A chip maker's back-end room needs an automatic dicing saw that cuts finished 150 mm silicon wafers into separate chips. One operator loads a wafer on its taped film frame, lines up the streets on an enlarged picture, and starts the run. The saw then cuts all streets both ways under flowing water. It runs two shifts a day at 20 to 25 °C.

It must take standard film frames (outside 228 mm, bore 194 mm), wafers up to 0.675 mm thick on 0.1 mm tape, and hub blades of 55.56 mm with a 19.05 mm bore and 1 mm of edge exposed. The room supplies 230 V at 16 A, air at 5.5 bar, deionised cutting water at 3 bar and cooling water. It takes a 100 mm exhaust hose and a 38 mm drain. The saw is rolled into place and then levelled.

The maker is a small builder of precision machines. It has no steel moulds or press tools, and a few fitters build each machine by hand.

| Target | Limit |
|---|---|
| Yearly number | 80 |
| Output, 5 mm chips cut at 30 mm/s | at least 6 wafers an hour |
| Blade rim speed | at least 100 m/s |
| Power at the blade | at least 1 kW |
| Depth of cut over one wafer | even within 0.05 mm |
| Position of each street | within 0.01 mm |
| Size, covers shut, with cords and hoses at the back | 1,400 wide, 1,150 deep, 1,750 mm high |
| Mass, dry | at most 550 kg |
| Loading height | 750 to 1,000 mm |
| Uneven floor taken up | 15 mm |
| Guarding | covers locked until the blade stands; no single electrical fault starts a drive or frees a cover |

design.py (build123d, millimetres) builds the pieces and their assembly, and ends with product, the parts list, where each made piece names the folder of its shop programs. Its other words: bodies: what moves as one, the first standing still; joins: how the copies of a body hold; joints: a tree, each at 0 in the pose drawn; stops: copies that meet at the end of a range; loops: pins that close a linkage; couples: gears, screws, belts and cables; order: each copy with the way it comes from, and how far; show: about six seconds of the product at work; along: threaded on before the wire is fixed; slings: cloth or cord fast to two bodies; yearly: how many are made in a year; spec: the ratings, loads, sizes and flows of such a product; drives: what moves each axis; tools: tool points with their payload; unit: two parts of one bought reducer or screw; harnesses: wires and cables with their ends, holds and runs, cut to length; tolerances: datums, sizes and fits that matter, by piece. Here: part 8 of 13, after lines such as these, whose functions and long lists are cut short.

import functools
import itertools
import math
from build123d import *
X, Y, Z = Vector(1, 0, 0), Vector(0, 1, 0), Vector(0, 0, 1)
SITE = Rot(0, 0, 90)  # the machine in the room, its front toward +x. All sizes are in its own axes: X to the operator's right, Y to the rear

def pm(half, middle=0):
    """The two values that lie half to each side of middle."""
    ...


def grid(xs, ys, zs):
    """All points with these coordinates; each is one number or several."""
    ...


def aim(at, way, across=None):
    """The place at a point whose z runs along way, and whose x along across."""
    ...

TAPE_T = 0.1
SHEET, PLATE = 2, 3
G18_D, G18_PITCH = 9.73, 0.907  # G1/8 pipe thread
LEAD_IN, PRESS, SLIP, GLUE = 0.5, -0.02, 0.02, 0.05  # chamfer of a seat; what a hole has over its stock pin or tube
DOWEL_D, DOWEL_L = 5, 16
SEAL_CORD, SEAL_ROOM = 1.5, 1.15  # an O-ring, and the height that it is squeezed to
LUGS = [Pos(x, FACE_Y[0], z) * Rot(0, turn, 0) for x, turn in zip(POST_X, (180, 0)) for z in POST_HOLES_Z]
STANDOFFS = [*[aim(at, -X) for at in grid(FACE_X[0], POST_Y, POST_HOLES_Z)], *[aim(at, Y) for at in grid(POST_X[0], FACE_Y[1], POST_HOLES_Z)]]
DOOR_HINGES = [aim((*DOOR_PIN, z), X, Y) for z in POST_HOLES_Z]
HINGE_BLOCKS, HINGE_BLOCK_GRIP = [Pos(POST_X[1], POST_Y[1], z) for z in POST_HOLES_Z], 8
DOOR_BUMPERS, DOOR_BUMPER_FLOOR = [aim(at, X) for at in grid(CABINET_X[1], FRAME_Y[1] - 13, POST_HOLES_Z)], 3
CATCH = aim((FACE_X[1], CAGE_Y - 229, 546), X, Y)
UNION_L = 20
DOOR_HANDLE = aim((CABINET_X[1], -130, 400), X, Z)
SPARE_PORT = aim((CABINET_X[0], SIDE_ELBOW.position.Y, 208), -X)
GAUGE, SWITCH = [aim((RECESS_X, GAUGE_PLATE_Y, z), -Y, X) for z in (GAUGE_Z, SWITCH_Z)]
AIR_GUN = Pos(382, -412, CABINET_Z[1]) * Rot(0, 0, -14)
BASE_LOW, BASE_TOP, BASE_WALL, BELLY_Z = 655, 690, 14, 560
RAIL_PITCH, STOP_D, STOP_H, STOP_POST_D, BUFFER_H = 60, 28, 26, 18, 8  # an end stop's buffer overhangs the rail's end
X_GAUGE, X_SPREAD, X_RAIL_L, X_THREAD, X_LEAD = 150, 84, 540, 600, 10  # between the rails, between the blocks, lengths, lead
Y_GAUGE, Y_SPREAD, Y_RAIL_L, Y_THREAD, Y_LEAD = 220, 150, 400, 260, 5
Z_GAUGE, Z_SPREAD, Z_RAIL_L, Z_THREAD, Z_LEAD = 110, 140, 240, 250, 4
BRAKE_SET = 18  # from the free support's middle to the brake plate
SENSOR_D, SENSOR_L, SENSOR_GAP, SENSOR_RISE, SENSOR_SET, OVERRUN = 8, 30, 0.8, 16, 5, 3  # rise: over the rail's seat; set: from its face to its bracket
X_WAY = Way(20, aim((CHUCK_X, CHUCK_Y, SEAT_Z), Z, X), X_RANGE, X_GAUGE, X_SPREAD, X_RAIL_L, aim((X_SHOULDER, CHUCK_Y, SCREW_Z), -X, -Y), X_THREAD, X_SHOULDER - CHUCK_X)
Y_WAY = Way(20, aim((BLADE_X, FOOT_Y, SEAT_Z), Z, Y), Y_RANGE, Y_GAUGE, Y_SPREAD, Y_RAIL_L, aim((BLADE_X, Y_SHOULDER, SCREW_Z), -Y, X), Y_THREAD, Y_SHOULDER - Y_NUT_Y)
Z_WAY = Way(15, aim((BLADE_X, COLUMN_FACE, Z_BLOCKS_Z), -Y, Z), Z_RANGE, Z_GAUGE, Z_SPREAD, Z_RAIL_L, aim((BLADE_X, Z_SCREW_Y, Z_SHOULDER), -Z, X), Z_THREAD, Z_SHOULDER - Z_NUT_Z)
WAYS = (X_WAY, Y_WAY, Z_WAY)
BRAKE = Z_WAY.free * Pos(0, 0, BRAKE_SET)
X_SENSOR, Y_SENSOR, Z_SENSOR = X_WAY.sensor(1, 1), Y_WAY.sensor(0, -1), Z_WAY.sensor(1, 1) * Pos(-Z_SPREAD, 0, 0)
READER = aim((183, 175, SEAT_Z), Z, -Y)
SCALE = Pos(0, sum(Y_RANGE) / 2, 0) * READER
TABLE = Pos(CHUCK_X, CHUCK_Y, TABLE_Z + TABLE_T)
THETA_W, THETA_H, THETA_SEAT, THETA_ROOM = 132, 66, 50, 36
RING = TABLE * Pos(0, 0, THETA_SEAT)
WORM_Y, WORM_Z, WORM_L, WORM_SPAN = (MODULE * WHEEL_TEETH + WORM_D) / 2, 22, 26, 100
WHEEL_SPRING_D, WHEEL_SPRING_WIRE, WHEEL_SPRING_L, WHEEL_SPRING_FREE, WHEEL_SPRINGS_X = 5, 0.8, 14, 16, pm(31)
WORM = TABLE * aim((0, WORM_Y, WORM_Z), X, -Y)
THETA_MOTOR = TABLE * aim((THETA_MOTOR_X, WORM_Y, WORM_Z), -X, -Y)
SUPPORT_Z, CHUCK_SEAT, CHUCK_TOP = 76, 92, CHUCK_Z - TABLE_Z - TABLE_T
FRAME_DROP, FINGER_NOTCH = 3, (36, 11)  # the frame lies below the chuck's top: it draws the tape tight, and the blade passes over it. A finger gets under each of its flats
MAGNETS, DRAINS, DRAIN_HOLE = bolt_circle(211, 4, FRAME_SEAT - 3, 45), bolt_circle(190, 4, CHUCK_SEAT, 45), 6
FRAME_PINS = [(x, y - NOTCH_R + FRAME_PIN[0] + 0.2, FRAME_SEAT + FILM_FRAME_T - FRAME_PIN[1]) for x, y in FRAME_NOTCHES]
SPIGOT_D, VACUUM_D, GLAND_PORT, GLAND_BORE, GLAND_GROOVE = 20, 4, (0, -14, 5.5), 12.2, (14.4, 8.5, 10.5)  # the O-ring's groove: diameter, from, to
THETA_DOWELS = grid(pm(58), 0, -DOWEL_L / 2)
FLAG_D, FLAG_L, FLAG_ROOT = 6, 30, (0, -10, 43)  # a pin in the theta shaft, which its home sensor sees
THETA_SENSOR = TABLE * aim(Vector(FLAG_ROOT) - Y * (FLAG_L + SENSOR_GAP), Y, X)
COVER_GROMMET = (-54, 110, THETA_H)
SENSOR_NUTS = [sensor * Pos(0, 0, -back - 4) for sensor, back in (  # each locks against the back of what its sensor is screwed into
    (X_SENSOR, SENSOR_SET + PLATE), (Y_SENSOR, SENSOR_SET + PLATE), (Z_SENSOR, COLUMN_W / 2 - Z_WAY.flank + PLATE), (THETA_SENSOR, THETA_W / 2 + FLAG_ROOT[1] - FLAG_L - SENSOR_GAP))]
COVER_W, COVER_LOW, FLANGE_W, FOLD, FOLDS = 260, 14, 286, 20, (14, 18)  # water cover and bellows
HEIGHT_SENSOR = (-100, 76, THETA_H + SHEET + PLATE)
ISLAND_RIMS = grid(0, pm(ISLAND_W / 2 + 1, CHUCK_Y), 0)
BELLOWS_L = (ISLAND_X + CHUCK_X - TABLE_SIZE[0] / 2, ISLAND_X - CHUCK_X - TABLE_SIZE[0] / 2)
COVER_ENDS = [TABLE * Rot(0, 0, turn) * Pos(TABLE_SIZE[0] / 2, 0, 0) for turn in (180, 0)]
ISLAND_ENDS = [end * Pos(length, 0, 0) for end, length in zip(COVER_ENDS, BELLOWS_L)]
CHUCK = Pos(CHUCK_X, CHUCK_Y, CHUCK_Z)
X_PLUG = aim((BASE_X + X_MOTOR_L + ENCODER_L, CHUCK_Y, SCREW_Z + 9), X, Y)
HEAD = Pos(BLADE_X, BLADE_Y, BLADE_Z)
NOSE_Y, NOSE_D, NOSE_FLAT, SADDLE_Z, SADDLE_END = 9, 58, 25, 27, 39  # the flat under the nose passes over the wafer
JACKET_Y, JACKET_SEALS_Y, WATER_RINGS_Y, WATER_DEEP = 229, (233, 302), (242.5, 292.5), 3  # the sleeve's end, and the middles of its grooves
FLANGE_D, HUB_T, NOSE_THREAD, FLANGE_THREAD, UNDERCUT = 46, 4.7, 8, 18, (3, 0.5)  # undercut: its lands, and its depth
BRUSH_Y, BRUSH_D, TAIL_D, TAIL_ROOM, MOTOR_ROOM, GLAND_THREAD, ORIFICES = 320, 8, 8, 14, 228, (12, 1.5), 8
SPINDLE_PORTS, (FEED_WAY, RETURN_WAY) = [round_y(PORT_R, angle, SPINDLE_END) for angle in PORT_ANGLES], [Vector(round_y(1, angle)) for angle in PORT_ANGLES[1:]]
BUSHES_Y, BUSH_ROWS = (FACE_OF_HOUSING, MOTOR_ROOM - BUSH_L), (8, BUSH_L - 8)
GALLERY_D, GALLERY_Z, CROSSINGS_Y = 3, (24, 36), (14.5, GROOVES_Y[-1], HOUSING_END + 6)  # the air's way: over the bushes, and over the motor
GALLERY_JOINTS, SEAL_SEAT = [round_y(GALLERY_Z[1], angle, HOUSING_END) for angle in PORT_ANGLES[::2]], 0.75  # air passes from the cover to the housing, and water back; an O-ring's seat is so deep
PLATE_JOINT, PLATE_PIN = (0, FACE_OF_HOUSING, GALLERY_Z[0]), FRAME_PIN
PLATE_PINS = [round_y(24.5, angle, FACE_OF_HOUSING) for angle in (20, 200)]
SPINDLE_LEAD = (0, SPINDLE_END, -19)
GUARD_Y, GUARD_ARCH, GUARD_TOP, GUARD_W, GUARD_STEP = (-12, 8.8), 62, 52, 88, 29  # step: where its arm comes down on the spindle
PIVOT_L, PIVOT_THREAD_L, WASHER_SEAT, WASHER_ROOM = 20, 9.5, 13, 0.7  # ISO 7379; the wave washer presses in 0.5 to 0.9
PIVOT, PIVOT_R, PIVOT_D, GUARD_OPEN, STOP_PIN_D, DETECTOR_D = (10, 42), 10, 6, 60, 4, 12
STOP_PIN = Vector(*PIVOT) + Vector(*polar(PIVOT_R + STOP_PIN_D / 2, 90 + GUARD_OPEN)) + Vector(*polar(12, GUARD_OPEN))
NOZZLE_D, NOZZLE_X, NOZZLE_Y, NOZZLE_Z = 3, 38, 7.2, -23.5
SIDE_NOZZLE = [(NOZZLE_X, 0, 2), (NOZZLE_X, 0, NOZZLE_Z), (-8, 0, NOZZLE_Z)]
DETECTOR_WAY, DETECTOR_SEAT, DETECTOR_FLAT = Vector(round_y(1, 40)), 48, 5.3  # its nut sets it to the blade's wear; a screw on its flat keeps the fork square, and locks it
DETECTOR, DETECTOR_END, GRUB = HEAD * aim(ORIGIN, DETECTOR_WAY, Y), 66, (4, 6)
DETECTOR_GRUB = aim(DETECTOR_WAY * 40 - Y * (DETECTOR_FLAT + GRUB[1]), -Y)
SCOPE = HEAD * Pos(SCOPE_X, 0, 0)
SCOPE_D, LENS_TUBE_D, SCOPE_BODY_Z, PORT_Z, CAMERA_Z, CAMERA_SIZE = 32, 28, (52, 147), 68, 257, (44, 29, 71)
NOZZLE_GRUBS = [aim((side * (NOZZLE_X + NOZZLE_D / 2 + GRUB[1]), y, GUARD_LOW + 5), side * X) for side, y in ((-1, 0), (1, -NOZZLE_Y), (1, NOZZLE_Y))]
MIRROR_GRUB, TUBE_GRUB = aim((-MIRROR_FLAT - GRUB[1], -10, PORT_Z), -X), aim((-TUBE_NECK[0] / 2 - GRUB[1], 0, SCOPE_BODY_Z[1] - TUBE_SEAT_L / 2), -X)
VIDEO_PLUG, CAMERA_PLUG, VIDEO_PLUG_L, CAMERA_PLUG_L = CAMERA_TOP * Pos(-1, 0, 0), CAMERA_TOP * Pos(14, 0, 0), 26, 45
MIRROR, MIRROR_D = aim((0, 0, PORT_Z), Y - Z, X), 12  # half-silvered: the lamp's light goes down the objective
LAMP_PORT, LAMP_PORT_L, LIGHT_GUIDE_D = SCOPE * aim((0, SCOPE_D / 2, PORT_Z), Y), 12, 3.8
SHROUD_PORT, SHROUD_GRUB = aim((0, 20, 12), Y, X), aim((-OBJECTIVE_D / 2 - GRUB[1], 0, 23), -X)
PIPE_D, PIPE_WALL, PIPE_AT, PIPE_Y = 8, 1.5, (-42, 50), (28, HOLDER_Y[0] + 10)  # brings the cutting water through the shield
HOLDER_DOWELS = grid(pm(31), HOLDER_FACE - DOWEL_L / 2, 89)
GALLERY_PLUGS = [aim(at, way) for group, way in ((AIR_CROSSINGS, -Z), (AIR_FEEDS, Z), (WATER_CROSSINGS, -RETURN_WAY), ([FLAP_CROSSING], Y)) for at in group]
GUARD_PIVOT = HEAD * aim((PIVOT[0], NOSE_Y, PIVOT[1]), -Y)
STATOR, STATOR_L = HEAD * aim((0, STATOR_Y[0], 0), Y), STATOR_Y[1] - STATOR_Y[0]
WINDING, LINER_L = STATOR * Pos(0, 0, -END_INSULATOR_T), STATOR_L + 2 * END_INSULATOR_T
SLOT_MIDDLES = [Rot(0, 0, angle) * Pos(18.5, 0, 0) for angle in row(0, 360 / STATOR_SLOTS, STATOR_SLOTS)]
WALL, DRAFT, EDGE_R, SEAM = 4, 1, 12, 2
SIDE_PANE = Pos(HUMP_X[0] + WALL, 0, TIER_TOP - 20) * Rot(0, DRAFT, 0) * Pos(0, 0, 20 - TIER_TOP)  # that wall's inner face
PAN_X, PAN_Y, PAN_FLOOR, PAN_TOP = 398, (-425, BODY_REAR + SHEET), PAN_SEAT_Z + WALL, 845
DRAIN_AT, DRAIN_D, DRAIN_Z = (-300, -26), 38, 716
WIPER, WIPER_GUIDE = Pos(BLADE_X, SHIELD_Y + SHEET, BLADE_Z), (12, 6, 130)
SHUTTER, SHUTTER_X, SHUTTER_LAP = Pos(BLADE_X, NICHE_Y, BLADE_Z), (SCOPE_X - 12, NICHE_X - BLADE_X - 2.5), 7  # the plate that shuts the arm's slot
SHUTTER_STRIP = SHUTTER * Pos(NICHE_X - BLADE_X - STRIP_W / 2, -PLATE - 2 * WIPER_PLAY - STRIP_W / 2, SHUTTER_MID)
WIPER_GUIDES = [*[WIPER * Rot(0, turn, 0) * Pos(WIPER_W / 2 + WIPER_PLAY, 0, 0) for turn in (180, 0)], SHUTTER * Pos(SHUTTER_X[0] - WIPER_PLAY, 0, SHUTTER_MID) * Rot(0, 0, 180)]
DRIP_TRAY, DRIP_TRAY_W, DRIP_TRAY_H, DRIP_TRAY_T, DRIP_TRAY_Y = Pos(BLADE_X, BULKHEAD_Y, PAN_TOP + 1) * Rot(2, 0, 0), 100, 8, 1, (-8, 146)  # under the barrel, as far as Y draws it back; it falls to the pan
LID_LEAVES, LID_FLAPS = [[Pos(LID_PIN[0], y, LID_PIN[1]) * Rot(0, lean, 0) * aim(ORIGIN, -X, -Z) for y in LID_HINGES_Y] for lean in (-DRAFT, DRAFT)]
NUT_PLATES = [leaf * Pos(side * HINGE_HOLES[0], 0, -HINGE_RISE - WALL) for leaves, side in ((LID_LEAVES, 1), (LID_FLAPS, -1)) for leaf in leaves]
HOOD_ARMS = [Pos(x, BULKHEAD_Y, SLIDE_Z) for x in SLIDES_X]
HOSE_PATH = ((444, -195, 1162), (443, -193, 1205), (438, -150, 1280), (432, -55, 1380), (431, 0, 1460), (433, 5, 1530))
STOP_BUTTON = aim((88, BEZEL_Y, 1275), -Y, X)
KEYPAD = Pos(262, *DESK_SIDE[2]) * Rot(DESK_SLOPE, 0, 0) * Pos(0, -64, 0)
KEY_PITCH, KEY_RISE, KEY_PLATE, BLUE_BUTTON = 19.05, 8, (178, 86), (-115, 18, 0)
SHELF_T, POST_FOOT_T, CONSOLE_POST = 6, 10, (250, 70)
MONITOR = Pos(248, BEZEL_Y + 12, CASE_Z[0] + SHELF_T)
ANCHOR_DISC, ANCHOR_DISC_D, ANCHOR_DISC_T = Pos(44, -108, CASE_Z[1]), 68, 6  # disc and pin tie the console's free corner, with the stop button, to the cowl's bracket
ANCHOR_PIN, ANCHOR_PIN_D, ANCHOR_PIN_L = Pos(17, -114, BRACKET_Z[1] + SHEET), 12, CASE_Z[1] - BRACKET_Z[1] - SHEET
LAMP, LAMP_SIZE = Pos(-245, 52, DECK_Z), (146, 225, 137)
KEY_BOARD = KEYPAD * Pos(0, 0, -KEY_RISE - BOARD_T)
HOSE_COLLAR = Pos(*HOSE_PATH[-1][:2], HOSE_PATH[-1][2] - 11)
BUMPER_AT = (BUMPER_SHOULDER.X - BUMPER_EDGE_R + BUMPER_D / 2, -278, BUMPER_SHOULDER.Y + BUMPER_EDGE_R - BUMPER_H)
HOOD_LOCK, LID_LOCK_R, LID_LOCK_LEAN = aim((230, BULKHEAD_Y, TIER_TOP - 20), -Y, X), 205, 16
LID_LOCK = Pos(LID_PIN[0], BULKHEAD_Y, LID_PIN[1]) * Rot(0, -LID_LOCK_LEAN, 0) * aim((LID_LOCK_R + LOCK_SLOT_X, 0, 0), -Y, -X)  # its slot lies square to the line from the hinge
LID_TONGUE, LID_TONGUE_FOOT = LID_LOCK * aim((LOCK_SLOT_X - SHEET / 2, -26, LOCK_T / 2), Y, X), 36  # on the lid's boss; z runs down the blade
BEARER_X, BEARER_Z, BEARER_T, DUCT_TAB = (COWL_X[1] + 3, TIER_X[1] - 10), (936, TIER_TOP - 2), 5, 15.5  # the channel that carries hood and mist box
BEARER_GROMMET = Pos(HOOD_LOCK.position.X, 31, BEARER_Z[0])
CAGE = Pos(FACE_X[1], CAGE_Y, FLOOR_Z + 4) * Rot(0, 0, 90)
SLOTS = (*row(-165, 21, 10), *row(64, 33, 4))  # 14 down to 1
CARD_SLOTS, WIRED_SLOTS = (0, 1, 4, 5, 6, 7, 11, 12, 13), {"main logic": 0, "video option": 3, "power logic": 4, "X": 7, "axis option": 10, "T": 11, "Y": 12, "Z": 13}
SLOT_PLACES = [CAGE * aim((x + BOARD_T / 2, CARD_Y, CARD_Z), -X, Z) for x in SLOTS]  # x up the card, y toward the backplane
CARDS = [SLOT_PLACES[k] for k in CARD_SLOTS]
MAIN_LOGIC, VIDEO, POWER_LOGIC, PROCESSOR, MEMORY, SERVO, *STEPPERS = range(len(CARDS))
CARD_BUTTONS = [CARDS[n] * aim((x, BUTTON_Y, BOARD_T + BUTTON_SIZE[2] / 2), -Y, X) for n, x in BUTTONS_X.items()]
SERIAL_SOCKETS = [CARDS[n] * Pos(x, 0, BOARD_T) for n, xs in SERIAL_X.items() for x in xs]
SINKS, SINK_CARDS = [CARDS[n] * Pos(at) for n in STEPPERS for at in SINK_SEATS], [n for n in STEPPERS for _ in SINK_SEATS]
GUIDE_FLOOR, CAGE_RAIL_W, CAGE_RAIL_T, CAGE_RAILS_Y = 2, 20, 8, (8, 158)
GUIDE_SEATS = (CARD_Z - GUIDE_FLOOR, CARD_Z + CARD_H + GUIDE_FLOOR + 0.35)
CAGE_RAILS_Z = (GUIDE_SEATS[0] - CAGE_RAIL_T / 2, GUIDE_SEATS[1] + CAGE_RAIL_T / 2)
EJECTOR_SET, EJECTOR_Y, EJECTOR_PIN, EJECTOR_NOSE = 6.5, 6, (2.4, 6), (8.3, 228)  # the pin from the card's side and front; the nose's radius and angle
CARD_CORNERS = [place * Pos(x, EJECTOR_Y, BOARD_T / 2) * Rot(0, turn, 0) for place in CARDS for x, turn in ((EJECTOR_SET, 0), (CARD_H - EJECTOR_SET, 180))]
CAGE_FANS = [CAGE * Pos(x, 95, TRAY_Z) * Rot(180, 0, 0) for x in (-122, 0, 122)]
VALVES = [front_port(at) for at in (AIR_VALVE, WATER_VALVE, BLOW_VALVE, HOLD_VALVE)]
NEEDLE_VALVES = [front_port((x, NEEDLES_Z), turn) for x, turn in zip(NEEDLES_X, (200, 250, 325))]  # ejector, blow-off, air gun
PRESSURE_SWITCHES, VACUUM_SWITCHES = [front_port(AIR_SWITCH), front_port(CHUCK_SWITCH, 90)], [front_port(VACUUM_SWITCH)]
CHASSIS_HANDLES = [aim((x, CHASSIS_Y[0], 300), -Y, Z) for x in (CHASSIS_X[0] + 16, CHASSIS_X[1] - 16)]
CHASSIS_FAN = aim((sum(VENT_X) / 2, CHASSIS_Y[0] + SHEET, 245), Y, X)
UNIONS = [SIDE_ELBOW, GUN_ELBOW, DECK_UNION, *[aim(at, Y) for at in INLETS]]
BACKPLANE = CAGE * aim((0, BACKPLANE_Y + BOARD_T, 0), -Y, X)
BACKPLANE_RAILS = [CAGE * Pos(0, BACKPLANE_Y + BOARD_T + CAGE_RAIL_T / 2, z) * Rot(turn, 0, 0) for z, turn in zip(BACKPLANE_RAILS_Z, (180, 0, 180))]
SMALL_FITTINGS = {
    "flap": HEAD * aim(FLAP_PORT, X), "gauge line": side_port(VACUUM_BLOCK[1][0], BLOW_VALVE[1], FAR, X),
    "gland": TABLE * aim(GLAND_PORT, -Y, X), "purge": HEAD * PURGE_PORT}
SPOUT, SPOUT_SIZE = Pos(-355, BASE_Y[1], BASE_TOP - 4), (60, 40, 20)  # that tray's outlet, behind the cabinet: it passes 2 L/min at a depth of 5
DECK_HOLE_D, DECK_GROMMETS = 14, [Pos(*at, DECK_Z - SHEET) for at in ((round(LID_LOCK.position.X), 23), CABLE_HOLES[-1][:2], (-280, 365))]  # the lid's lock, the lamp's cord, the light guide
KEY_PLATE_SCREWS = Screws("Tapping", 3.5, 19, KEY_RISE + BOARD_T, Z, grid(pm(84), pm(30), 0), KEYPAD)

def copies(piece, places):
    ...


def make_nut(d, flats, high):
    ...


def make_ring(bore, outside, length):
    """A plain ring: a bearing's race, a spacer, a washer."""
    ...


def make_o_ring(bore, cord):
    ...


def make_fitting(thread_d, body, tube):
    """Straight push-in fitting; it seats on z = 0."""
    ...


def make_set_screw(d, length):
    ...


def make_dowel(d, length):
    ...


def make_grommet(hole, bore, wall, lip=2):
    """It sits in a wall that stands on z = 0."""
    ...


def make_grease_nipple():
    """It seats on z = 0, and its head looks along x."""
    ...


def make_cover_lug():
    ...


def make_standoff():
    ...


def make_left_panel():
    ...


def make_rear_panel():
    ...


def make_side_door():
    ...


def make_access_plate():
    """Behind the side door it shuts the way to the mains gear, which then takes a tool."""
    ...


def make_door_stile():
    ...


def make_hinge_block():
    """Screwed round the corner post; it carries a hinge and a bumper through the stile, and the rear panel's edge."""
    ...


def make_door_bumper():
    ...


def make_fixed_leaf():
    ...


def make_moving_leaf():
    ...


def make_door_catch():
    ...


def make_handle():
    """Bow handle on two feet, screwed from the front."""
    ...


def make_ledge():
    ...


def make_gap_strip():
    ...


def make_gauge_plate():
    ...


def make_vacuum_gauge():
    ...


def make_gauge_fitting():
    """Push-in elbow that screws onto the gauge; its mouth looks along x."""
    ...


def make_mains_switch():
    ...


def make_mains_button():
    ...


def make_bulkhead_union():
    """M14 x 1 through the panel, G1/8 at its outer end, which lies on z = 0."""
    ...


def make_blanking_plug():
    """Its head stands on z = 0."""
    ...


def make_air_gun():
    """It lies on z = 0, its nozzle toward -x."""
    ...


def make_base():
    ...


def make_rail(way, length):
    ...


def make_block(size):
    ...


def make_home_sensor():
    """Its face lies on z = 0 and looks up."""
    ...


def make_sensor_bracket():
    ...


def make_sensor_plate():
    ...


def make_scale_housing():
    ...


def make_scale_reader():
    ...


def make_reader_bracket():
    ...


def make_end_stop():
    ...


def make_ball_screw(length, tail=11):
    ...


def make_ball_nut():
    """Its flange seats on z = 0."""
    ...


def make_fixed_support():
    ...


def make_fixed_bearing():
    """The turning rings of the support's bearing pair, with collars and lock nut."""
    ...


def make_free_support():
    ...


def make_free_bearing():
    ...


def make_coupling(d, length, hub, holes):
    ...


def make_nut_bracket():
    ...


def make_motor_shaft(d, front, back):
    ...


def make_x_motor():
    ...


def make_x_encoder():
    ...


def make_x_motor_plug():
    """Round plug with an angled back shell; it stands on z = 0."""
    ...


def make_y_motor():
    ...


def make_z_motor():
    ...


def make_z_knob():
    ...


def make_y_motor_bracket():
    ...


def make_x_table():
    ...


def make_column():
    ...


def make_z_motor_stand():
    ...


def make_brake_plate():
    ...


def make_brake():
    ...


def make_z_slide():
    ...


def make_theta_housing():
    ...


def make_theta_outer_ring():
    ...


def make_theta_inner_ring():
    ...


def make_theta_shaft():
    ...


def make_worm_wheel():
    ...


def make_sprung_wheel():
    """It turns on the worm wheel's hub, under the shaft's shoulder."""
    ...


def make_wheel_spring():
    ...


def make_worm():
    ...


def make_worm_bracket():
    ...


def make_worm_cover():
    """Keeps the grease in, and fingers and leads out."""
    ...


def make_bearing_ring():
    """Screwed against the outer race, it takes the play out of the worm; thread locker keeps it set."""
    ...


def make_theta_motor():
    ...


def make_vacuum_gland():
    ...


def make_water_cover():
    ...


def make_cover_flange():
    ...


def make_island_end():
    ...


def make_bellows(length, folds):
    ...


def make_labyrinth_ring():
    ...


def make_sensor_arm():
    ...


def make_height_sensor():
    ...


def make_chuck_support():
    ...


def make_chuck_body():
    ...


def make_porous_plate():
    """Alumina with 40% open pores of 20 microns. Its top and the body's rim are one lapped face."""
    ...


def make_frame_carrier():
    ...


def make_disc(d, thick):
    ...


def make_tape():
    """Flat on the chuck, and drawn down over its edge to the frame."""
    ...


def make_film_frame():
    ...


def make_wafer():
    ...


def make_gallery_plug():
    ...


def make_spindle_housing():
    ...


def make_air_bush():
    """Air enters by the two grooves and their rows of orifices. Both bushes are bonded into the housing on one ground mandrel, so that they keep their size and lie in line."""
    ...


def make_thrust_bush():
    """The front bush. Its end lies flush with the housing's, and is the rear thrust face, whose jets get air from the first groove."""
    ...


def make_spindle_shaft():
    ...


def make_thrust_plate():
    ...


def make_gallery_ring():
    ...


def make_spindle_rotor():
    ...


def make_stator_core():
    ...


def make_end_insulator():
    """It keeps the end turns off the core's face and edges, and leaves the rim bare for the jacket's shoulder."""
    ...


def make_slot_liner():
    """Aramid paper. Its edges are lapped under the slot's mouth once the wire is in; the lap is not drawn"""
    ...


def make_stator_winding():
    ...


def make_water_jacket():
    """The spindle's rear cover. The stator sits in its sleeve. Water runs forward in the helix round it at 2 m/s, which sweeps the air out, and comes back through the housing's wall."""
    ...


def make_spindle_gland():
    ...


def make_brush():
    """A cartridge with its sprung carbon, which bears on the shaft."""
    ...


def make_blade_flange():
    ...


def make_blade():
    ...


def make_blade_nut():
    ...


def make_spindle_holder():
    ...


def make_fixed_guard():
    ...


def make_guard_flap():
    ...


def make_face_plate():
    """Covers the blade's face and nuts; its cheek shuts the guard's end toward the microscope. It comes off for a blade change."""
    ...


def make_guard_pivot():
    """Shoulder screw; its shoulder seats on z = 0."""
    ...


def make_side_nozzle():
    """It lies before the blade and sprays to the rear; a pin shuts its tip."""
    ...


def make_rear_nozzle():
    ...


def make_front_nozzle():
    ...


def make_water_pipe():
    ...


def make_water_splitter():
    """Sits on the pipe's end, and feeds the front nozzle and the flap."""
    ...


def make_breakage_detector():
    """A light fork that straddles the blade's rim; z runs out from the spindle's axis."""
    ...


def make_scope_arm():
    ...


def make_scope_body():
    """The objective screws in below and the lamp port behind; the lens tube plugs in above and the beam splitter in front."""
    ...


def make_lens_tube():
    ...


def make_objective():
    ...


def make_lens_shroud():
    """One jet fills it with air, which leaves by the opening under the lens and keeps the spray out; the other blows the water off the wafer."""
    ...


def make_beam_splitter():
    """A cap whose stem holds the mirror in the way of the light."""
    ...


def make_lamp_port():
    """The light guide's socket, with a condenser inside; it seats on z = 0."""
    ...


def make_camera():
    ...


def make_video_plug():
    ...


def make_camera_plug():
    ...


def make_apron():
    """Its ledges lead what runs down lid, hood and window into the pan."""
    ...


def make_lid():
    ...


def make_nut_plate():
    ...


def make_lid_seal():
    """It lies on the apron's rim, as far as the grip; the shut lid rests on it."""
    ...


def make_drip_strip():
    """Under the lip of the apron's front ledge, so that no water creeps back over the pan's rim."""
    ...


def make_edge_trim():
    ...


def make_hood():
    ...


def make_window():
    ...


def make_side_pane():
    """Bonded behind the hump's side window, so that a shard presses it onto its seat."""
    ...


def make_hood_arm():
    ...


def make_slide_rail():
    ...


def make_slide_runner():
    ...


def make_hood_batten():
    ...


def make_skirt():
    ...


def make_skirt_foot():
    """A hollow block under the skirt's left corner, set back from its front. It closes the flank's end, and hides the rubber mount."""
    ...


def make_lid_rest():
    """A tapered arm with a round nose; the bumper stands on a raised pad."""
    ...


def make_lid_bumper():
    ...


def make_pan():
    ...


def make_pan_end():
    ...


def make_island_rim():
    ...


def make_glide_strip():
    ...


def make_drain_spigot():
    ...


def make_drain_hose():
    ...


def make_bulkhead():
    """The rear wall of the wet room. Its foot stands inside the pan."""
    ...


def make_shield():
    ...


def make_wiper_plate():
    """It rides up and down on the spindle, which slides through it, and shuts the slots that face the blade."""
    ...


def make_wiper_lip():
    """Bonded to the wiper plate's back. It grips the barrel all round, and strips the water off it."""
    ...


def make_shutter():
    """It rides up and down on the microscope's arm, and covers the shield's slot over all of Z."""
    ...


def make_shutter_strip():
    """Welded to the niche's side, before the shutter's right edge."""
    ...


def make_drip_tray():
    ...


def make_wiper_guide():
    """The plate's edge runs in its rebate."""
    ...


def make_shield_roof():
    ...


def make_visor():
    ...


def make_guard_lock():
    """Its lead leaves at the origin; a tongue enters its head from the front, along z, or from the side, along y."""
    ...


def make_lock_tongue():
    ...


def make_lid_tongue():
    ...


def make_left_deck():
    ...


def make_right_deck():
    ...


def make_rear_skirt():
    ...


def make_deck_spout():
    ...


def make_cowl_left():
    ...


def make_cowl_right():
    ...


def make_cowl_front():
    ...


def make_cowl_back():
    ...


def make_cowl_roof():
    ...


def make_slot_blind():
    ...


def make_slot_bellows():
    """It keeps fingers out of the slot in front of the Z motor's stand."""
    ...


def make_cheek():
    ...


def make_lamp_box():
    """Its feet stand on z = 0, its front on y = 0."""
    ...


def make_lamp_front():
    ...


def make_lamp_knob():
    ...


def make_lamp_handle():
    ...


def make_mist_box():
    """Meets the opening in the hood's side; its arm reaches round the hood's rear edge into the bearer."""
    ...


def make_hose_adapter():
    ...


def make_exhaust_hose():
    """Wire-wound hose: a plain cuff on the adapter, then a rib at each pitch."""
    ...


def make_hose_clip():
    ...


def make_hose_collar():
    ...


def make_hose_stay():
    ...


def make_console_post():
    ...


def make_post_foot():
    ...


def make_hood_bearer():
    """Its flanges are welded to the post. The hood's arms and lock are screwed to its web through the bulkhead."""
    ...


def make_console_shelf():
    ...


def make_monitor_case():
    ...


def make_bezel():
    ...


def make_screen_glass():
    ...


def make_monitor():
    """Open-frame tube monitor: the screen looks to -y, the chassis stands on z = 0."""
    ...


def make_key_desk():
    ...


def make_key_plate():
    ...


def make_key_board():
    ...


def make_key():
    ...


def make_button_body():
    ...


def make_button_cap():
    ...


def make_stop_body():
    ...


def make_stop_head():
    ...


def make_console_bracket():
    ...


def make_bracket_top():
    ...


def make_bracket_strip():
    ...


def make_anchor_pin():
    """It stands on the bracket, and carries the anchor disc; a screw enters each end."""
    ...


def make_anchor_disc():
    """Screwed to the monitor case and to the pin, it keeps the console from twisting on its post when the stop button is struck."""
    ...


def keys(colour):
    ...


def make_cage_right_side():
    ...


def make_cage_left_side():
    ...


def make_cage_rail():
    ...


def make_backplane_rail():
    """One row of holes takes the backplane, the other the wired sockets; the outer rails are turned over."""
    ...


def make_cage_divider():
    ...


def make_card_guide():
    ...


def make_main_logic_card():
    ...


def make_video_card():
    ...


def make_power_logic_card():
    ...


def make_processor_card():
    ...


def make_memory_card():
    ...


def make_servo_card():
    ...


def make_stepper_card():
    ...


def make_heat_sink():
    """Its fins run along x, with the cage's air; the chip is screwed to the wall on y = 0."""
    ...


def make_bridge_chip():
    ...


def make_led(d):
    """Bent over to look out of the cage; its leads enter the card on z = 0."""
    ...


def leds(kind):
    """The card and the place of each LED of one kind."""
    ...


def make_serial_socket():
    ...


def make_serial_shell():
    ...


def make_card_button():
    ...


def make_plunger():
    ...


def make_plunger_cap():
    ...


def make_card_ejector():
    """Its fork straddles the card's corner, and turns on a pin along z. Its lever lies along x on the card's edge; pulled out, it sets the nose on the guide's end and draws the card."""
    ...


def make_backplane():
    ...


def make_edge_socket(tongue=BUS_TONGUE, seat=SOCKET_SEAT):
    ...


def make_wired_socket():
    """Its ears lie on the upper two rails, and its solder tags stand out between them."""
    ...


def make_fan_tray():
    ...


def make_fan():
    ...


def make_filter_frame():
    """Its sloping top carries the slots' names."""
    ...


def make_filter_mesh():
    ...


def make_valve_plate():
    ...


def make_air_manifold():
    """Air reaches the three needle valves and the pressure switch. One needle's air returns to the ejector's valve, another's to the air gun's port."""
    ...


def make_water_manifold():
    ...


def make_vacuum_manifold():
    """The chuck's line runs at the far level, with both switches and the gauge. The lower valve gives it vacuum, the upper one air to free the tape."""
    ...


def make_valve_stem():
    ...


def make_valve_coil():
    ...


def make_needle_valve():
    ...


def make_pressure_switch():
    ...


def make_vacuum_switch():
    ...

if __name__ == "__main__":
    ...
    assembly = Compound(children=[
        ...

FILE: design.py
        *copies(make_cover_lug(), LUGS),  # Cover lug
        *copies(make_standoff(), STANDOFFS),  # Standoff
        SITE * make_left_panel(),  # Left panel-1
        SITE * make_rear_panel(),  # Rear panel-1
        SITE * make_side_door(),  # Side door-1
        SITE * make_door_stile(),  # Door stile-1
        *copies(make_hinge_block(), HINGE_BLOCKS),  # Hinge block
        *copies(make_door_bumper(), DOOR_BUMPERS),  # Door bumper
        *copies(make_fixed_leaf(), DOOR_HINGES),  # Door hinge leaf
        *copies(make_moving_leaf(), DOOR_HINGES),  # Door hinge flap
        SITE * CATCH * make_door_catch(),  # Door catch-1
        SITE * make_access_plate(),  # Access plate-1
        *copies(make_handle(), [DOOR_HANDLE, *CHASSIS_HANDLES]),  # Handle
        SITE * make_ledge(),  # Ledge-1
        SITE * make_gap_strip(),  # Gap strip-1
        SITE * make_gauge_plate(),  # Gauge plate-1
        SITE * GAUGE * make_vacuum_gauge(),  # Vacuum gauge-1
        SITE * GAUGE * Pos(0, 0, -SHEET) * make_gauge_fitting(),  # Gauge fitting-1
        SITE * SWITCH * make_mains_switch(),  # Mains switch-1
        SITE * SWITCH * Pos(0, 12, 14) * make_mains_button(),  # On button-1
        SITE * SWITCH * Pos(0, -12, 14) * make_mains_button(),  # Off button-1
        *copies(make_bulkhead_union(), UNIONS),  # Bulkhead union
        *copies(make_nut(14, 17, 4), [union * Pos(0, 0, -UNION_L - SHEET - 4) for union in UNIONS]),  # Union nut
        SITE * SPARE_PORT * make_blanking_plug(),  # Blanking plug-1
        SITE * AIR_GUN * make_air_gun(),  # Air gun-1

        SITE * make_base(),  # Base-1
        *copies(make_rail(X_WAY, X_RAIL_L), X_WAY.rails),  # X rail
        *copies(make_block(20), X_WAY.blocks),  # X block
        *copies(make_rail(Y_WAY, Y_RAIL_L), Y_WAY.rails),  # Y rail
        *copies(make_block(20), Y_WAY.blocks),  # Y block
        *copies(make_rail(Z_WAY, Z_RAIL_L), Z_WAY.rails),  # Z rail
        *copies(make_block(15), Z_WAY.blocks),  # Z block
        *copies(make_end_stop(), [stop for way in WAYS for stop in way.stops]),  # End stop
        *copies(make_ring(STOP_POST_D + GLUE, STOP_D, BUFFER_H), [stop * Pos(0, 0, STOP_H - BUFFER_H) for way in WAYS for stop in way.stops]),  # Stop buffer
        SITE * X_WAY.screw * make_ball_screw(X_THREAD),  # X screw-1
        SITE * X_WAY.nut * make_ball_nut(),  # X nut-1
        SITE * Y_WAY.screw * make_ball_screw(Y_THREAD),  # Y screw-1
        SITE * Y_WAY.nut * make_ball_nut(),  # Y nut-1
        SITE * Z_WAY.screw * make_ball_screw(Z_THREAD, BRAKE_SET + 34),  # Z screw-1
        SITE * Z_WAY.nut * make_ball_nut(),  # Z nut-1
        *copies(make_fixed_support(), [way.screw for way in WAYS]),  # Fixed support
        *copies(make_fixed_bearing(), [way.screw for way in WAYS]),  # Fixed bearing
        *copies(make_free_support(), [way.free for way in WAYS]),  # Free support
        *copies(make_free_bearing(), [way.free for way in WAYS]),  # Free bearing
        *copies(make_coupling(32, 40, 13, (10, 10)), [way.coupling for way in WAYS]),  # Coupling
        *copies(make_nut_bracket(), [way.nut for way in WAYS]),  # Nut bracket
        SITE * X_WAY.motor * make_x_motor(),  # X motor-1
        SITE * X_WAY.motor * make_motor_shaft(10, 26, 110),  # X motor shaft-1
        SITE * X_WAY.motor * make_x_encoder(),  # X encoder-1
        SITE * X_PLUG * make_x_motor_plug(),  # X motor plug-1
        SITE * Y_WAY.motor * make_y_motor(),  # Y motor-1
        SITE * Y_WAY.motor * make_motor_shaft(10, 26, 50),  # Y motor shaft-1
        SITE * Y_WAY.motor * make_y_motor_bracket(),  # Y motor bracket-1
        SITE * Z_WAY.motor * make_z_motor(),  # Z motor-1
        SITE * Z_WAY.motor * make_motor_shaft(10, 26, 80),  # Z motor shaft-1
        SITE * Z_WAY.motor * make_z_knob(),  # Z knob-1
        SITE * Z_WAY.motor * make_z_motor_stand(),  # Z motor stand-1

        SITE * BRAKE * make_brake_plate(),  # Brake plate-1
        SITE * BRAKE * make_brake(),  # Brake-1
        SITE * BRAKE * Pos(0, 0, 14) * make_ring(10, 18, 16),  # Brake hub-1
        SITE * TABLE * make_x_table(),  # X table-1
        SITE * make_column(),  # Column-1
        SITE * make_z_slide(),  # Z slide-1
        *copies(make_grease_nipple(), [place for way in WAYS for place in way.nipples]),  # Grease nipple
        *copies(make_home_sensor(), [X_SENSOR, Y_SENSOR, Z_SENSOR, THETA_SENSOR]),  # Home sensor
        *copies(make_nut(SENSOR_D, 13, 4), SENSOR_NUTS),  # Sensor nut
        *copies(make_sensor_bracket(), [X_SENSOR, Y_SENSOR]),  # Sensor bracket
        SITE * make_sensor_plate(),  # Sensor plate-1
        SITE * SCALE * make_scale_housing(),  # Scale housing-1
        SITE * READER * make_scale_reader(),  # Scale reader-1
        SITE * make_reader_bracket(),  # Reader bracket-1
        *copies(make_dowel(DOWEL_D, DOWEL_L), [*[TABLE * Pos(at) for at in THETA_DOWELS], *[HEAD * aim(at, Y) for at in HOLDER_DOWELS]]),  # Dowel
        SITE * COVER_ENDS[0] * make_bellows(BELLOWS_L[0], FOLDS[0]),  # Left bellows-1
        SITE * COVER_ENDS[1] * make_bellows(BELLOWS_L[1], FOLDS[1]),  # Right bellows-1

        SITE * TABLE * make_theta_housing(),  # Theta housing-1
        SITE * RING * make_theta_outer_ring(),  # Theta outer ring-1
        SITE * RING * make_theta_inner_ring(),  # Theta inner ring-1
        SITE * TABLE * make_theta_shaft(),  # Theta shaft-1
        SITE * TABLE * make_worm_wheel(),  # Worm wheel-1
        SITE * TABLE * make_sprung_wheel(),  # Sprung wheel-1
        *copies(make_wheel_spring(), [TABLE * aim(at, Y) for at in grid(WHEEL_SPRINGS_X, -WHEEL_SPRING_L / 2, WORM_Z)]),  # Wheel spring
        SITE * WORM * make_worm(),  # Worm-1
        SITE * TABLE * make_worm_bracket(),  # Worm bracket-1
        SITE * TABLE * make_worm_cover(),  # Worm cover-1
        *copies(make_bearing_ring(), [WORM * aim(way * (WORM_SPAN / 2 + 6), way) for way in (-Z, Z)]),  # Bearing ring
        *copies(make_ring(11.6, 19, 6), [WORM * Pos(0, 0, z) for z in pm(WORM_SPAN / 2 + 3, -3)]),  # Worm bearing outer
        *copies(make_ring(8, 11.5, 6), [WORM * Pos(0, 0, z) for z in pm(WORM_SPAN / 2 + 3, -3)]),  # Worm bearing inner
        SITE * WORM * Pos(0, 0, WORM_SPAN / 2 + 12) * make_coupling(19, 22, 8, (8, 5)),  # Theta coupling-1
        SITE * THETA_MOTOR * make_theta_motor(),  # Theta motor-1
        SITE * THETA_MOTOR * make_motor_shaft(5, 22, 44),  # Theta motor shaft-1
        SITE * TABLE * make_vacuum_gland(),  # Vacuum gland-1
        SITE * TABLE * Pos(0, 0, 9.5) * make_o_ring(11.7, 1.5),  # Gland seal-1
        SITE * TABLE * make_water_cover(),  # Water cover-1
        *copies(make_cover_flange(), COVER_ENDS),  # Cover flange
        SITE * TABLE * Pos(0, 0, THETA_H + SHEET) * make_labyrinth_ring(),  # Labyrinth ring-1
        SITE * TABLE * make_sensor_arm(),  # Sensor arm-1
        SITE * TABLE * Pos(HEIGHT_SENSOR) * make_height_sensor(),  # Height sensor-1
        SITE * TABLE * make_chuck_support(),  # Chuck support-1
        SITE * TABLE * make_chuck_body(),  # Chuck body-1
        SITE * CHUCK * make_porous_plate(),  # Porous plate-1
        SITE * TABLE * make_frame_carrier(),  # Frame carrier-1
        *copies(make_disc(10, 3), [TABLE * Pos(at) for at in MAGNETS]),  # Frame magnet
        SITE * TABLE * aim(FLAG_ROOT, -Y) * make_dowel(FLAG_D, FLAG_L),  # Theta flag-1
        *copies(make_o_ring(SPIGOT_D, SEAL_CORD), [TABLE * Pos(0, 0, z) for z in (SUPPORT_Z + SEAL_ROOM / 2, CHUCK_SEAT - SEAL_ROOM / 2)]),  # Spigot seal
        SITE * TABLE * Pos(COVER_GROMMET) * make_grommet(6, 3, SHEET),  # Cover grommet-1
        SITE * CHUCK * make_tape(),  # Tape-1
        SITE * CHUCK * Pos(0, 0, TAPE_T - FRAME_DROP) * make_film_frame(),  # Film frame-1
        SITE * CHUCK * Pos(0, 0, TAPE_T) * make_wafer(),  # Wafer-1

        SITE * HEAD * make_spindle_housing(),  # Spindle housing-1
        SITE * HEAD * aim((0, BUSHES_Y[0], 0), Y) * make_thrust_bush(),  # Thrust bush-1
        SITE * HEAD * aim((0, BUSHES_Y[1], 0), Y) * make_air_bush(),  # Air bush-1
        SITE * HEAD * make_spindle_shaft(),  # Spindle shaft-1
        SITE * HEAD * make_thrust_plate(),  # Thrust plate-1
        SITE * HEAD * aim(Y * NOSE_Y, Y) * make_gallery_ring(),  # Gallery ring-1
        SITE * HEAD * aim(PLATE_JOINT, -Y) * Pos(0, 0, SEAL_SEAT / 2) * make_o_ring(GALLERY_D, 1),  # Plate seal-1
        *copies(make_dowel(*PLATE_PIN), [*[TABLE * Pos(at) for at in FRAME_PINS], *[HEAD * aim(at, Y) * Pos(0, 0, -PLATE_PIN[1] / 2) for at in PLATE_PINS]]),  # Locating pin
        SITE * STATOR * make_spindle_rotor(),  # Spindle rotor-1
        SITE * STATOR * make_stator_core(),  # Stator core-1
        *copies(make_end_insulator(), [WINDING, STATOR * Pos(0, 0, STATOR_L)]),  # End insulator
        *copies(make_slot_liner(), [WINDING * slot for slot in SLOT_MIDDLES]),  # Slot liner
        SITE * WINDING * make_stator_winding(),  # Stator winding-1
        SITE * HEAD * make_water_jacket(),  # Water jacket-1
        SITE * HEAD * aim(SPINDLE_LEAD, Y) * make_spindle_gland(),  # Spindle gland-1
        *copies(make_o_ring(61, 1.5), [HEAD * aim((0, y, 0), Y) for y in JACKET_SEALS_Y]),  # Jacket seal
        *copies(make_o_ring(4, 1), [HEAD * aim(at, -Y) * Pos(0, 0, SEAL_SEAT / 2) for at in GALLERY_JOINTS]),  # Gallery seal
        *copies(make_gallery_plug(), [HEAD * place * Pos(0, 0, 0.3) for place in GALLERY_PLUGS]),  # Gallery plug
        *copies(make_brush(), [HEAD * aim((0, BRUSH_Y, 0), way) for way in (X, -X)]),  # Brush
        *copies(make_fitting(G18_D, 12, 6), [HEAD * aim(at, Y) for at in SPINDLE_PORTS]),  # Spindle fitting
        SITE * HEAD * make_blade_flange(),  # Blade flange-1
        SITE * HEAD * aim((0, -11, 0), -Y) * make_nut(8, 13, 4),  # Flange nut-1
        SITE * HEAD * make_blade(),  # Blade-1
        SITE * HEAD * aim((0, -HUB_T, 0), -Y) * make_blade_nut(),  # Blade nut-1
        SITE * HEAD * make_spindle_holder(),  # Spindle holder-1
        SITE * HEAD * make_fixed_guard(),  # Fixed guard-1
        SITE * HEAD * make_guard_flap(),  # Guard flap-1
        SITE * GUARD_PIVOT * make_guard_pivot(),  # Guard pivot-1
        SITE * HEAD * make_face_plate(),  # Face plate-1
        SITE * GUARD_PIVOT * make_ring(6, 12, NOSE_Y - GUARD_Y[1]),  # Guard shim-1
        SITE * GUARD_PIVOT * Pos(0, 0, PIVOT_L - WASHER_ROOM) * make_ring(6.4, 12, 0.5),  # Guard washer-1
        SITE * HEAD * aim((STOP_PIN.X, NOSE_Y + 10, STOP_PIN.Y), -Y) * make_dowel(STOP_PIN_D, 20),  # Stop pin-1
        SITE * HEAD * Pos(0, -NOZZLE_Y, 0) * make_side_nozzle(),  # Side nozzle-1
        SITE * HEAD * Pos(0, NOZZLE_Y, 0) * make_rear_nozzle(),  # Rear nozzle-1
        *copies(make_dowel(2, 3), [HEAD * Pos(0, y, 0) * aim(SIDE_NOZZLE[-1], X) for y in pm(NOZZLE_Y)]),  # Nozzle plug
        SITE * HEAD * aim((PIPE_AT[0], PIPE_Y[0], PIPE_AT[1]), Y) * make_water_pipe(),  # Water pipe-1
        SITE * HEAD * Pos(PIPE_AT[0], 0, PIPE_AT[1]) * make_water_splitter(),  # Water splitter-1
        SITE * HEAD * make_front_nozzle(),  # Front nozzle-1
        *copies(make_fitting(5, 9, 4), SMALL_FITTINGS.values()),  # Small fitting
        SITE * DETECTOR * make_breakage_detector(),  # Breakage detector-1
        SITE * DETECTOR * Pos(0, 0, DETECTOR_SEAT) * make_nut(DETECTOR_D, 18, 6),  # Detector nut-1
        *copies(make_set_screw(*GRUB), [HEAD * DETECTOR_GRUB, *[SCOPE * grub for grub in (SHROUD_GRUB, MIRROR_GRUB, TUBE_GRUB)], *[HEAD * grub for grub in NOZZLE_GRUBS]]),  # Set screw
        SITE * HEAD * make_scope_arm(),  # Scope arm-1
        SITE * SCOPE * make_scope_body(),  # Scope body-1
        SITE * SCOPE * make_lens_tube(),  # Lens tube-1
        SITE * SCOPE * make_objective(),  # Objective-1
        SITE * SCOPE * make_lens_shroud(),  # Lens shroud-1
        SITE * SCOPE * make_beam_splitter(),  # Beam splitter-1
        SITE * SCOPE * MIRROR * make_disc(MIRROR_D, 1),  # Half mirror-1
        SITE * LAMP_PORT * make_lamp_port(),  # Lamp port-1
        SITE * SCOPE * Pos(0, 0, CAMERA_Z) * make_camera(),  # Camera-1
        SITE * VIDEO_PLUG * make_video_plug(),  # Video plug-1
        SITE * CAMERA_PLUG * make_camera_plug(),  # Camera plug-1

        SITE * make_apron(),  # Apron-1
        SITE * make_lid(),  # Lid-1
        SITE * make_lid_seal(),  # Lid seal-1
        SITE * make_drip_strip(),  # Drip strip-1
        SITE * make_edge_trim(),  # Edge trim-1
        SITE * make_hood(),  # Hood-1
        SITE * make_window(),  # Window-1
        SITE * SIDE_PANE * make_side_pane(),  # Side pane-1
        *copies(make_fixed_leaf(), LID_LEAVES),  # Lid hinge leaf
        *copies(make_moving_leaf(), LID_FLAPS),  # Lid hinge flap
        *copies(make_nut_plate(), NUT_PLATES),  # Nut plate
        *copies(make_hood_arm(), HOOD_ARMS),  # Hood arm
        *copies(make_slide_rail(), HOOD_ARMS),  # Slide rail
        *copies(make_slide_runner(), HOOD_ARMS),  # Slide runner
        *copies(make_hood_batten(), HOOD_ARMS),  # Hood batten
        SITE * make_skirt(),  # Skirt-1
        SITE * make_skirt_foot(),  # Skirt foot-1
        SITE * make_lid_rest(),  # Lid rest-1
        SITE * Pos(BUMPER_AT) * make_lid_bumper(),  # Lid bumper-1
        SITE * make_pan(),  # Pan-1
        *copies(make_pan_end(), grid(pm(PAN_X - SHEET / 2), 0, 0)),  # Pan end
        *copies(make_island_rim(), ISLAND_RIMS),  # Island rim
        *copies(make_glide_strip(), ISLAND_RIMS),  # Glide strip
        *copies(make_island_end(), ISLAND_ENDS),  # Island end
        SITE * Pos(*DRAIN_AT, PAN_FLOOR + SHEET - 24) * make_drain_spigot(),  # Drain spigot-1
        SITE * make_drain_hose(),  # Drain hose-1
        SITE * make_bulkhead(),  # Bulkhead-1
        SITE * make_shield(),  # Shield-1
        SITE * WIPER * make_wiper_plate(),  # Wiper plate-1
        SITE * WIPER * make_wiper_lip(),  # Wiper lip-1
        SITE * SHUTTER * make_shutter(),  # Shutter-1
        SITE * SHUTTER_STRIP * make_shutter_strip(),  # Shutter strip-1
        SITE * DRIP_TRAY * make_drip_tray(),  # Drip tray-1
        *copies(make_wiper_guide(), WIPER_GUIDES),  # Wiper guide
        SITE * make_shield_roof(),  # Shield roof-1
        SITE * make_visor(),  # Visor-1
        *copies(make_guard_lock(), [LID_LOCK, HOOD_LOCK]),  # Guard lock
        SITE * LID_TONGUE * make_lid_tongue(),  # Lid tongue-1
        SITE * HOOD_LOCK * make_lock_tongue(),  # Lock tongue-1
        SITE * make_left_deck(),  # Left deck-1
        SITE * make_right_deck(),  # Right deck-1
        SITE * make_rear_skirt(),  # Rear skirt-1
        SITE * SPOUT * make_deck_spout(),  # Deck spout-1
        SITE * make_cowl_left(),  # Cowl left-1
        SITE * make_cowl_right(),  # Cowl right-1
        SITE * make_cowl_front(),  # Cowl front-1
        SITE * make_cowl_back(),  # Cowl back-1
        SITE * make_cowl_roof(),  # Cowl roof-1
        SITE * make_slot_blind(),  # Slot blind-1
        SITE * make_slot_bellows(),  # Slot bellows-1
        SITE * make_cheek(),  # Cheek-1
        SITE * LAMP * make_lamp_box(),  # Lamp box-1
        SITE * LAMP * make_lamp_front(),  # Lamp front-1
        SITE * LAMP * make_lamp_knob(),  # Lamp knob-1
        SITE * LAMP * make_lamp_handle(),  # Lamp handle-1
        SITE * make_mist_box(),  # Mist box-1
        SITE * make_hose_adapter(),  # Hose adapter-1
        SITE * make_exhaust_hose(),  # Exhaust hose-1
        SITE * Pos(HOSE_PATH[0]) * Pos(0, 0, 20) * make_hose_clip(),  # Hose clip-1
        SITE * HOSE_COLLAR * make_hose_collar(),  # Hose collar-1
        SITE * make_hose_stay(),  # Hose stay-1

        SITE * Pos(*CONSOLE_POST, BASE_TOP + POST_FOOT_T) * make_console_post(),  # Console post-1
        SITE * make_post_foot(),  # Post foot-1
        SITE * make_hood_bearer(),  # Hood bearer-1
        SITE * BEARER_GROMMET * make_grommet(DECK_HOLE_D, DECK_HOLE_D - 4, BEARER_T, lip=1),  # Bearer grommet-1
        SITE * make_console_shelf(),  # Console shelf-1
        SITE * make_monitor_case(),  # Monitor case-1
        SITE * make_bezel(),  # Bezel-1
        SITE * make_screen_glass(),  # Screen glass-1
        SITE * MONITOR * make_monitor(),  # Monitor-1
        SITE * make_key_desk(),  # Key desk-1
        SITE * KEYPAD * make_key_plate(),  # Key plate-1
        SITE * KEY_BOARD * make_key_board(),  # Key board-1
        *copies(make_ring(4, 7, KEY_RISE - SHEET), [place * Pos(0, 0, -KEY_RISE) for place in KEY_PLATE_SCREWS.places]),  # Key spacer
        *copies(make_key(), keys("w")),  # White key
        *copies(make_key(), keys("a")),  # Amber key
        *copies(make_key(), keys("b")),  # Black key
        SITE * KEYPAD * Pos(BLUE_BUTTON) * make_button_body(),  # Button body-1
        SITE * KEYPAD * Pos(BLUE_BUTTON) * make_button_cap(),  # Button cap-1
        SITE * KEYPAD * Pos(BLUE_BUTTON) * Pos(0, 0, -WALL - 3) * make_nut(16, 19, 3),  # Button nut-1
        SITE * STOP_BUTTON * make_stop_body(),  # Stop body-1
        SITE * STOP_BUTTON * make_stop_head(),  # Stop head-1
        SITE * make_console_bracket(),  # Console bracket-1
        SITE * make_bracket_top(),  # Bracket top-1
        SITE * make_bracket_strip(),  # Bracket strip-1
        SITE * ANCHOR_PIN * make_anchor_pin(),  # Anchor pin-1

        SITE * ANCHOR_DISC * make_anchor_disc(),  # Anchor disc-1

        SITE * CAGE * make_cage_left_side(),  # Cage left side-1
        SITE * CAGE * make_cage_right_side(),  # Cage right side-1
        *copies(make_cage_rail(), [CAGE * Pos(at) for at in grid(0, CAGE_RAILS_Y, CAGE_RAILS_Z)]),  # Cage rail
        *copies(make_backplane_rail(), BACKPLANE_RAILS),  # Backplane rail
        SITE * CAGE * make_cage_divider(),  # Cage divider-1
        *copies(make_card_guide(), [CAGE * Pos(x, 0, z) * Rot(0, turn, 0) for z, turn in zip(GUIDE_SEATS, (0, 180)) for x in SLOTS]),  # Card guide
        SITE * BACKPLANE * make_backplane(),  # Backplane-1
        *copies(make_edge_socket(), SLOT_PLACES),  # Edge socket
        *copies(make_wired_socket(), [SLOT_PLACES[k] for k in WIRED_SLOTS.values()]),  # Wired socket
        SITE * CARDS[MAIN_LOGIC] * make_main_logic_card(),  # Main logic card-1
        SITE * CARDS[VIDEO] * make_video_card(),  # Video card-1
        SITE * CARDS[POWER_LOGIC] * make_power_logic_card(),  # Power logic card-1
        SITE * CARDS[PROCESSOR] * make_processor_card(),  # Processor card-1
        SITE * CARDS[MEMORY] * make_memory_card(),  # Memory card-1
        SITE * CARDS[SERVO] * make_servo_card(),  # Servo card-1
        *copies(make_stepper_card(), [CARDS[n] for n in STEPPERS]),  # Stepper card
        *copies(make_heat_sink(), SINKS),  # Heat sink
        *copies(make_bridge_chip(), SINKS),  # Bridge chip
        *copies(make_led(5), [place for _, place in leds("r")]),  # Red LED
        *copies(make_led(5), [place for _, place in leds("g")]),  # Green LED
        *copies(make_led(3), [place for _, place in leds("s")]),  # Small LED
        *copies(make_serial_socket(), SERIAL_SOCKETS),  # Serial socket
        *copies(make_serial_shell(), SERIAL_SOCKETS),  # Serial shell
        *copies(make_card_button(), CARD_BUTTONS),  # Card button
        *copies(make_plunger(), CARD_BUTTONS),  # Plunger
        *copies(make_plunger_cap(), CARD_BUTTONS[:3]),  # Plunger cap
        *copies(make_card_ejector(), CARD_CORNERS),  # Card ejector
        *copies(make_disc(*EJECTOR_PIN), [corner * Pos(0, 0, -EJECTOR_PIN[1] / 2) for corner in CARD_CORNERS]),  # Ejector pin
        SITE * CAGE * make_fan_tray(),  # Fan tray-1
        *copies(make_fan(), [*CAGE_FANS, CHASSIS_FAN]),  # Fan
        SITE * CAGE * make_filter_frame(),  # Filter frame-1
        SITE * CAGE * make_filter_mesh(),  # Filter mesh-1

        SITE * make_valve_plate(),  # Valve plate-1
        SITE * make_air_manifold(),  # Air manifold-1
        SITE * make_water_manifold(),  # Water manifold-1
        SITE * make_vacuum_manifold(),  # Vacuum manifold-1
        *copies(make_valve_stem(), VALVES),  # Valve stem
        *copies(make_valve_coil(), VALVES),  # Valve coil
        *copies(make_needle_valve(), NEEDLE_VALVES),  # Needle valve
        *copies(make_pressure_switch(), PRESSURE_SWITCHES),  # Pressure switch
        SITE * VACUUM_SWITCHES[0] * make_vacuum_switch(),  # Vacuum switch-1
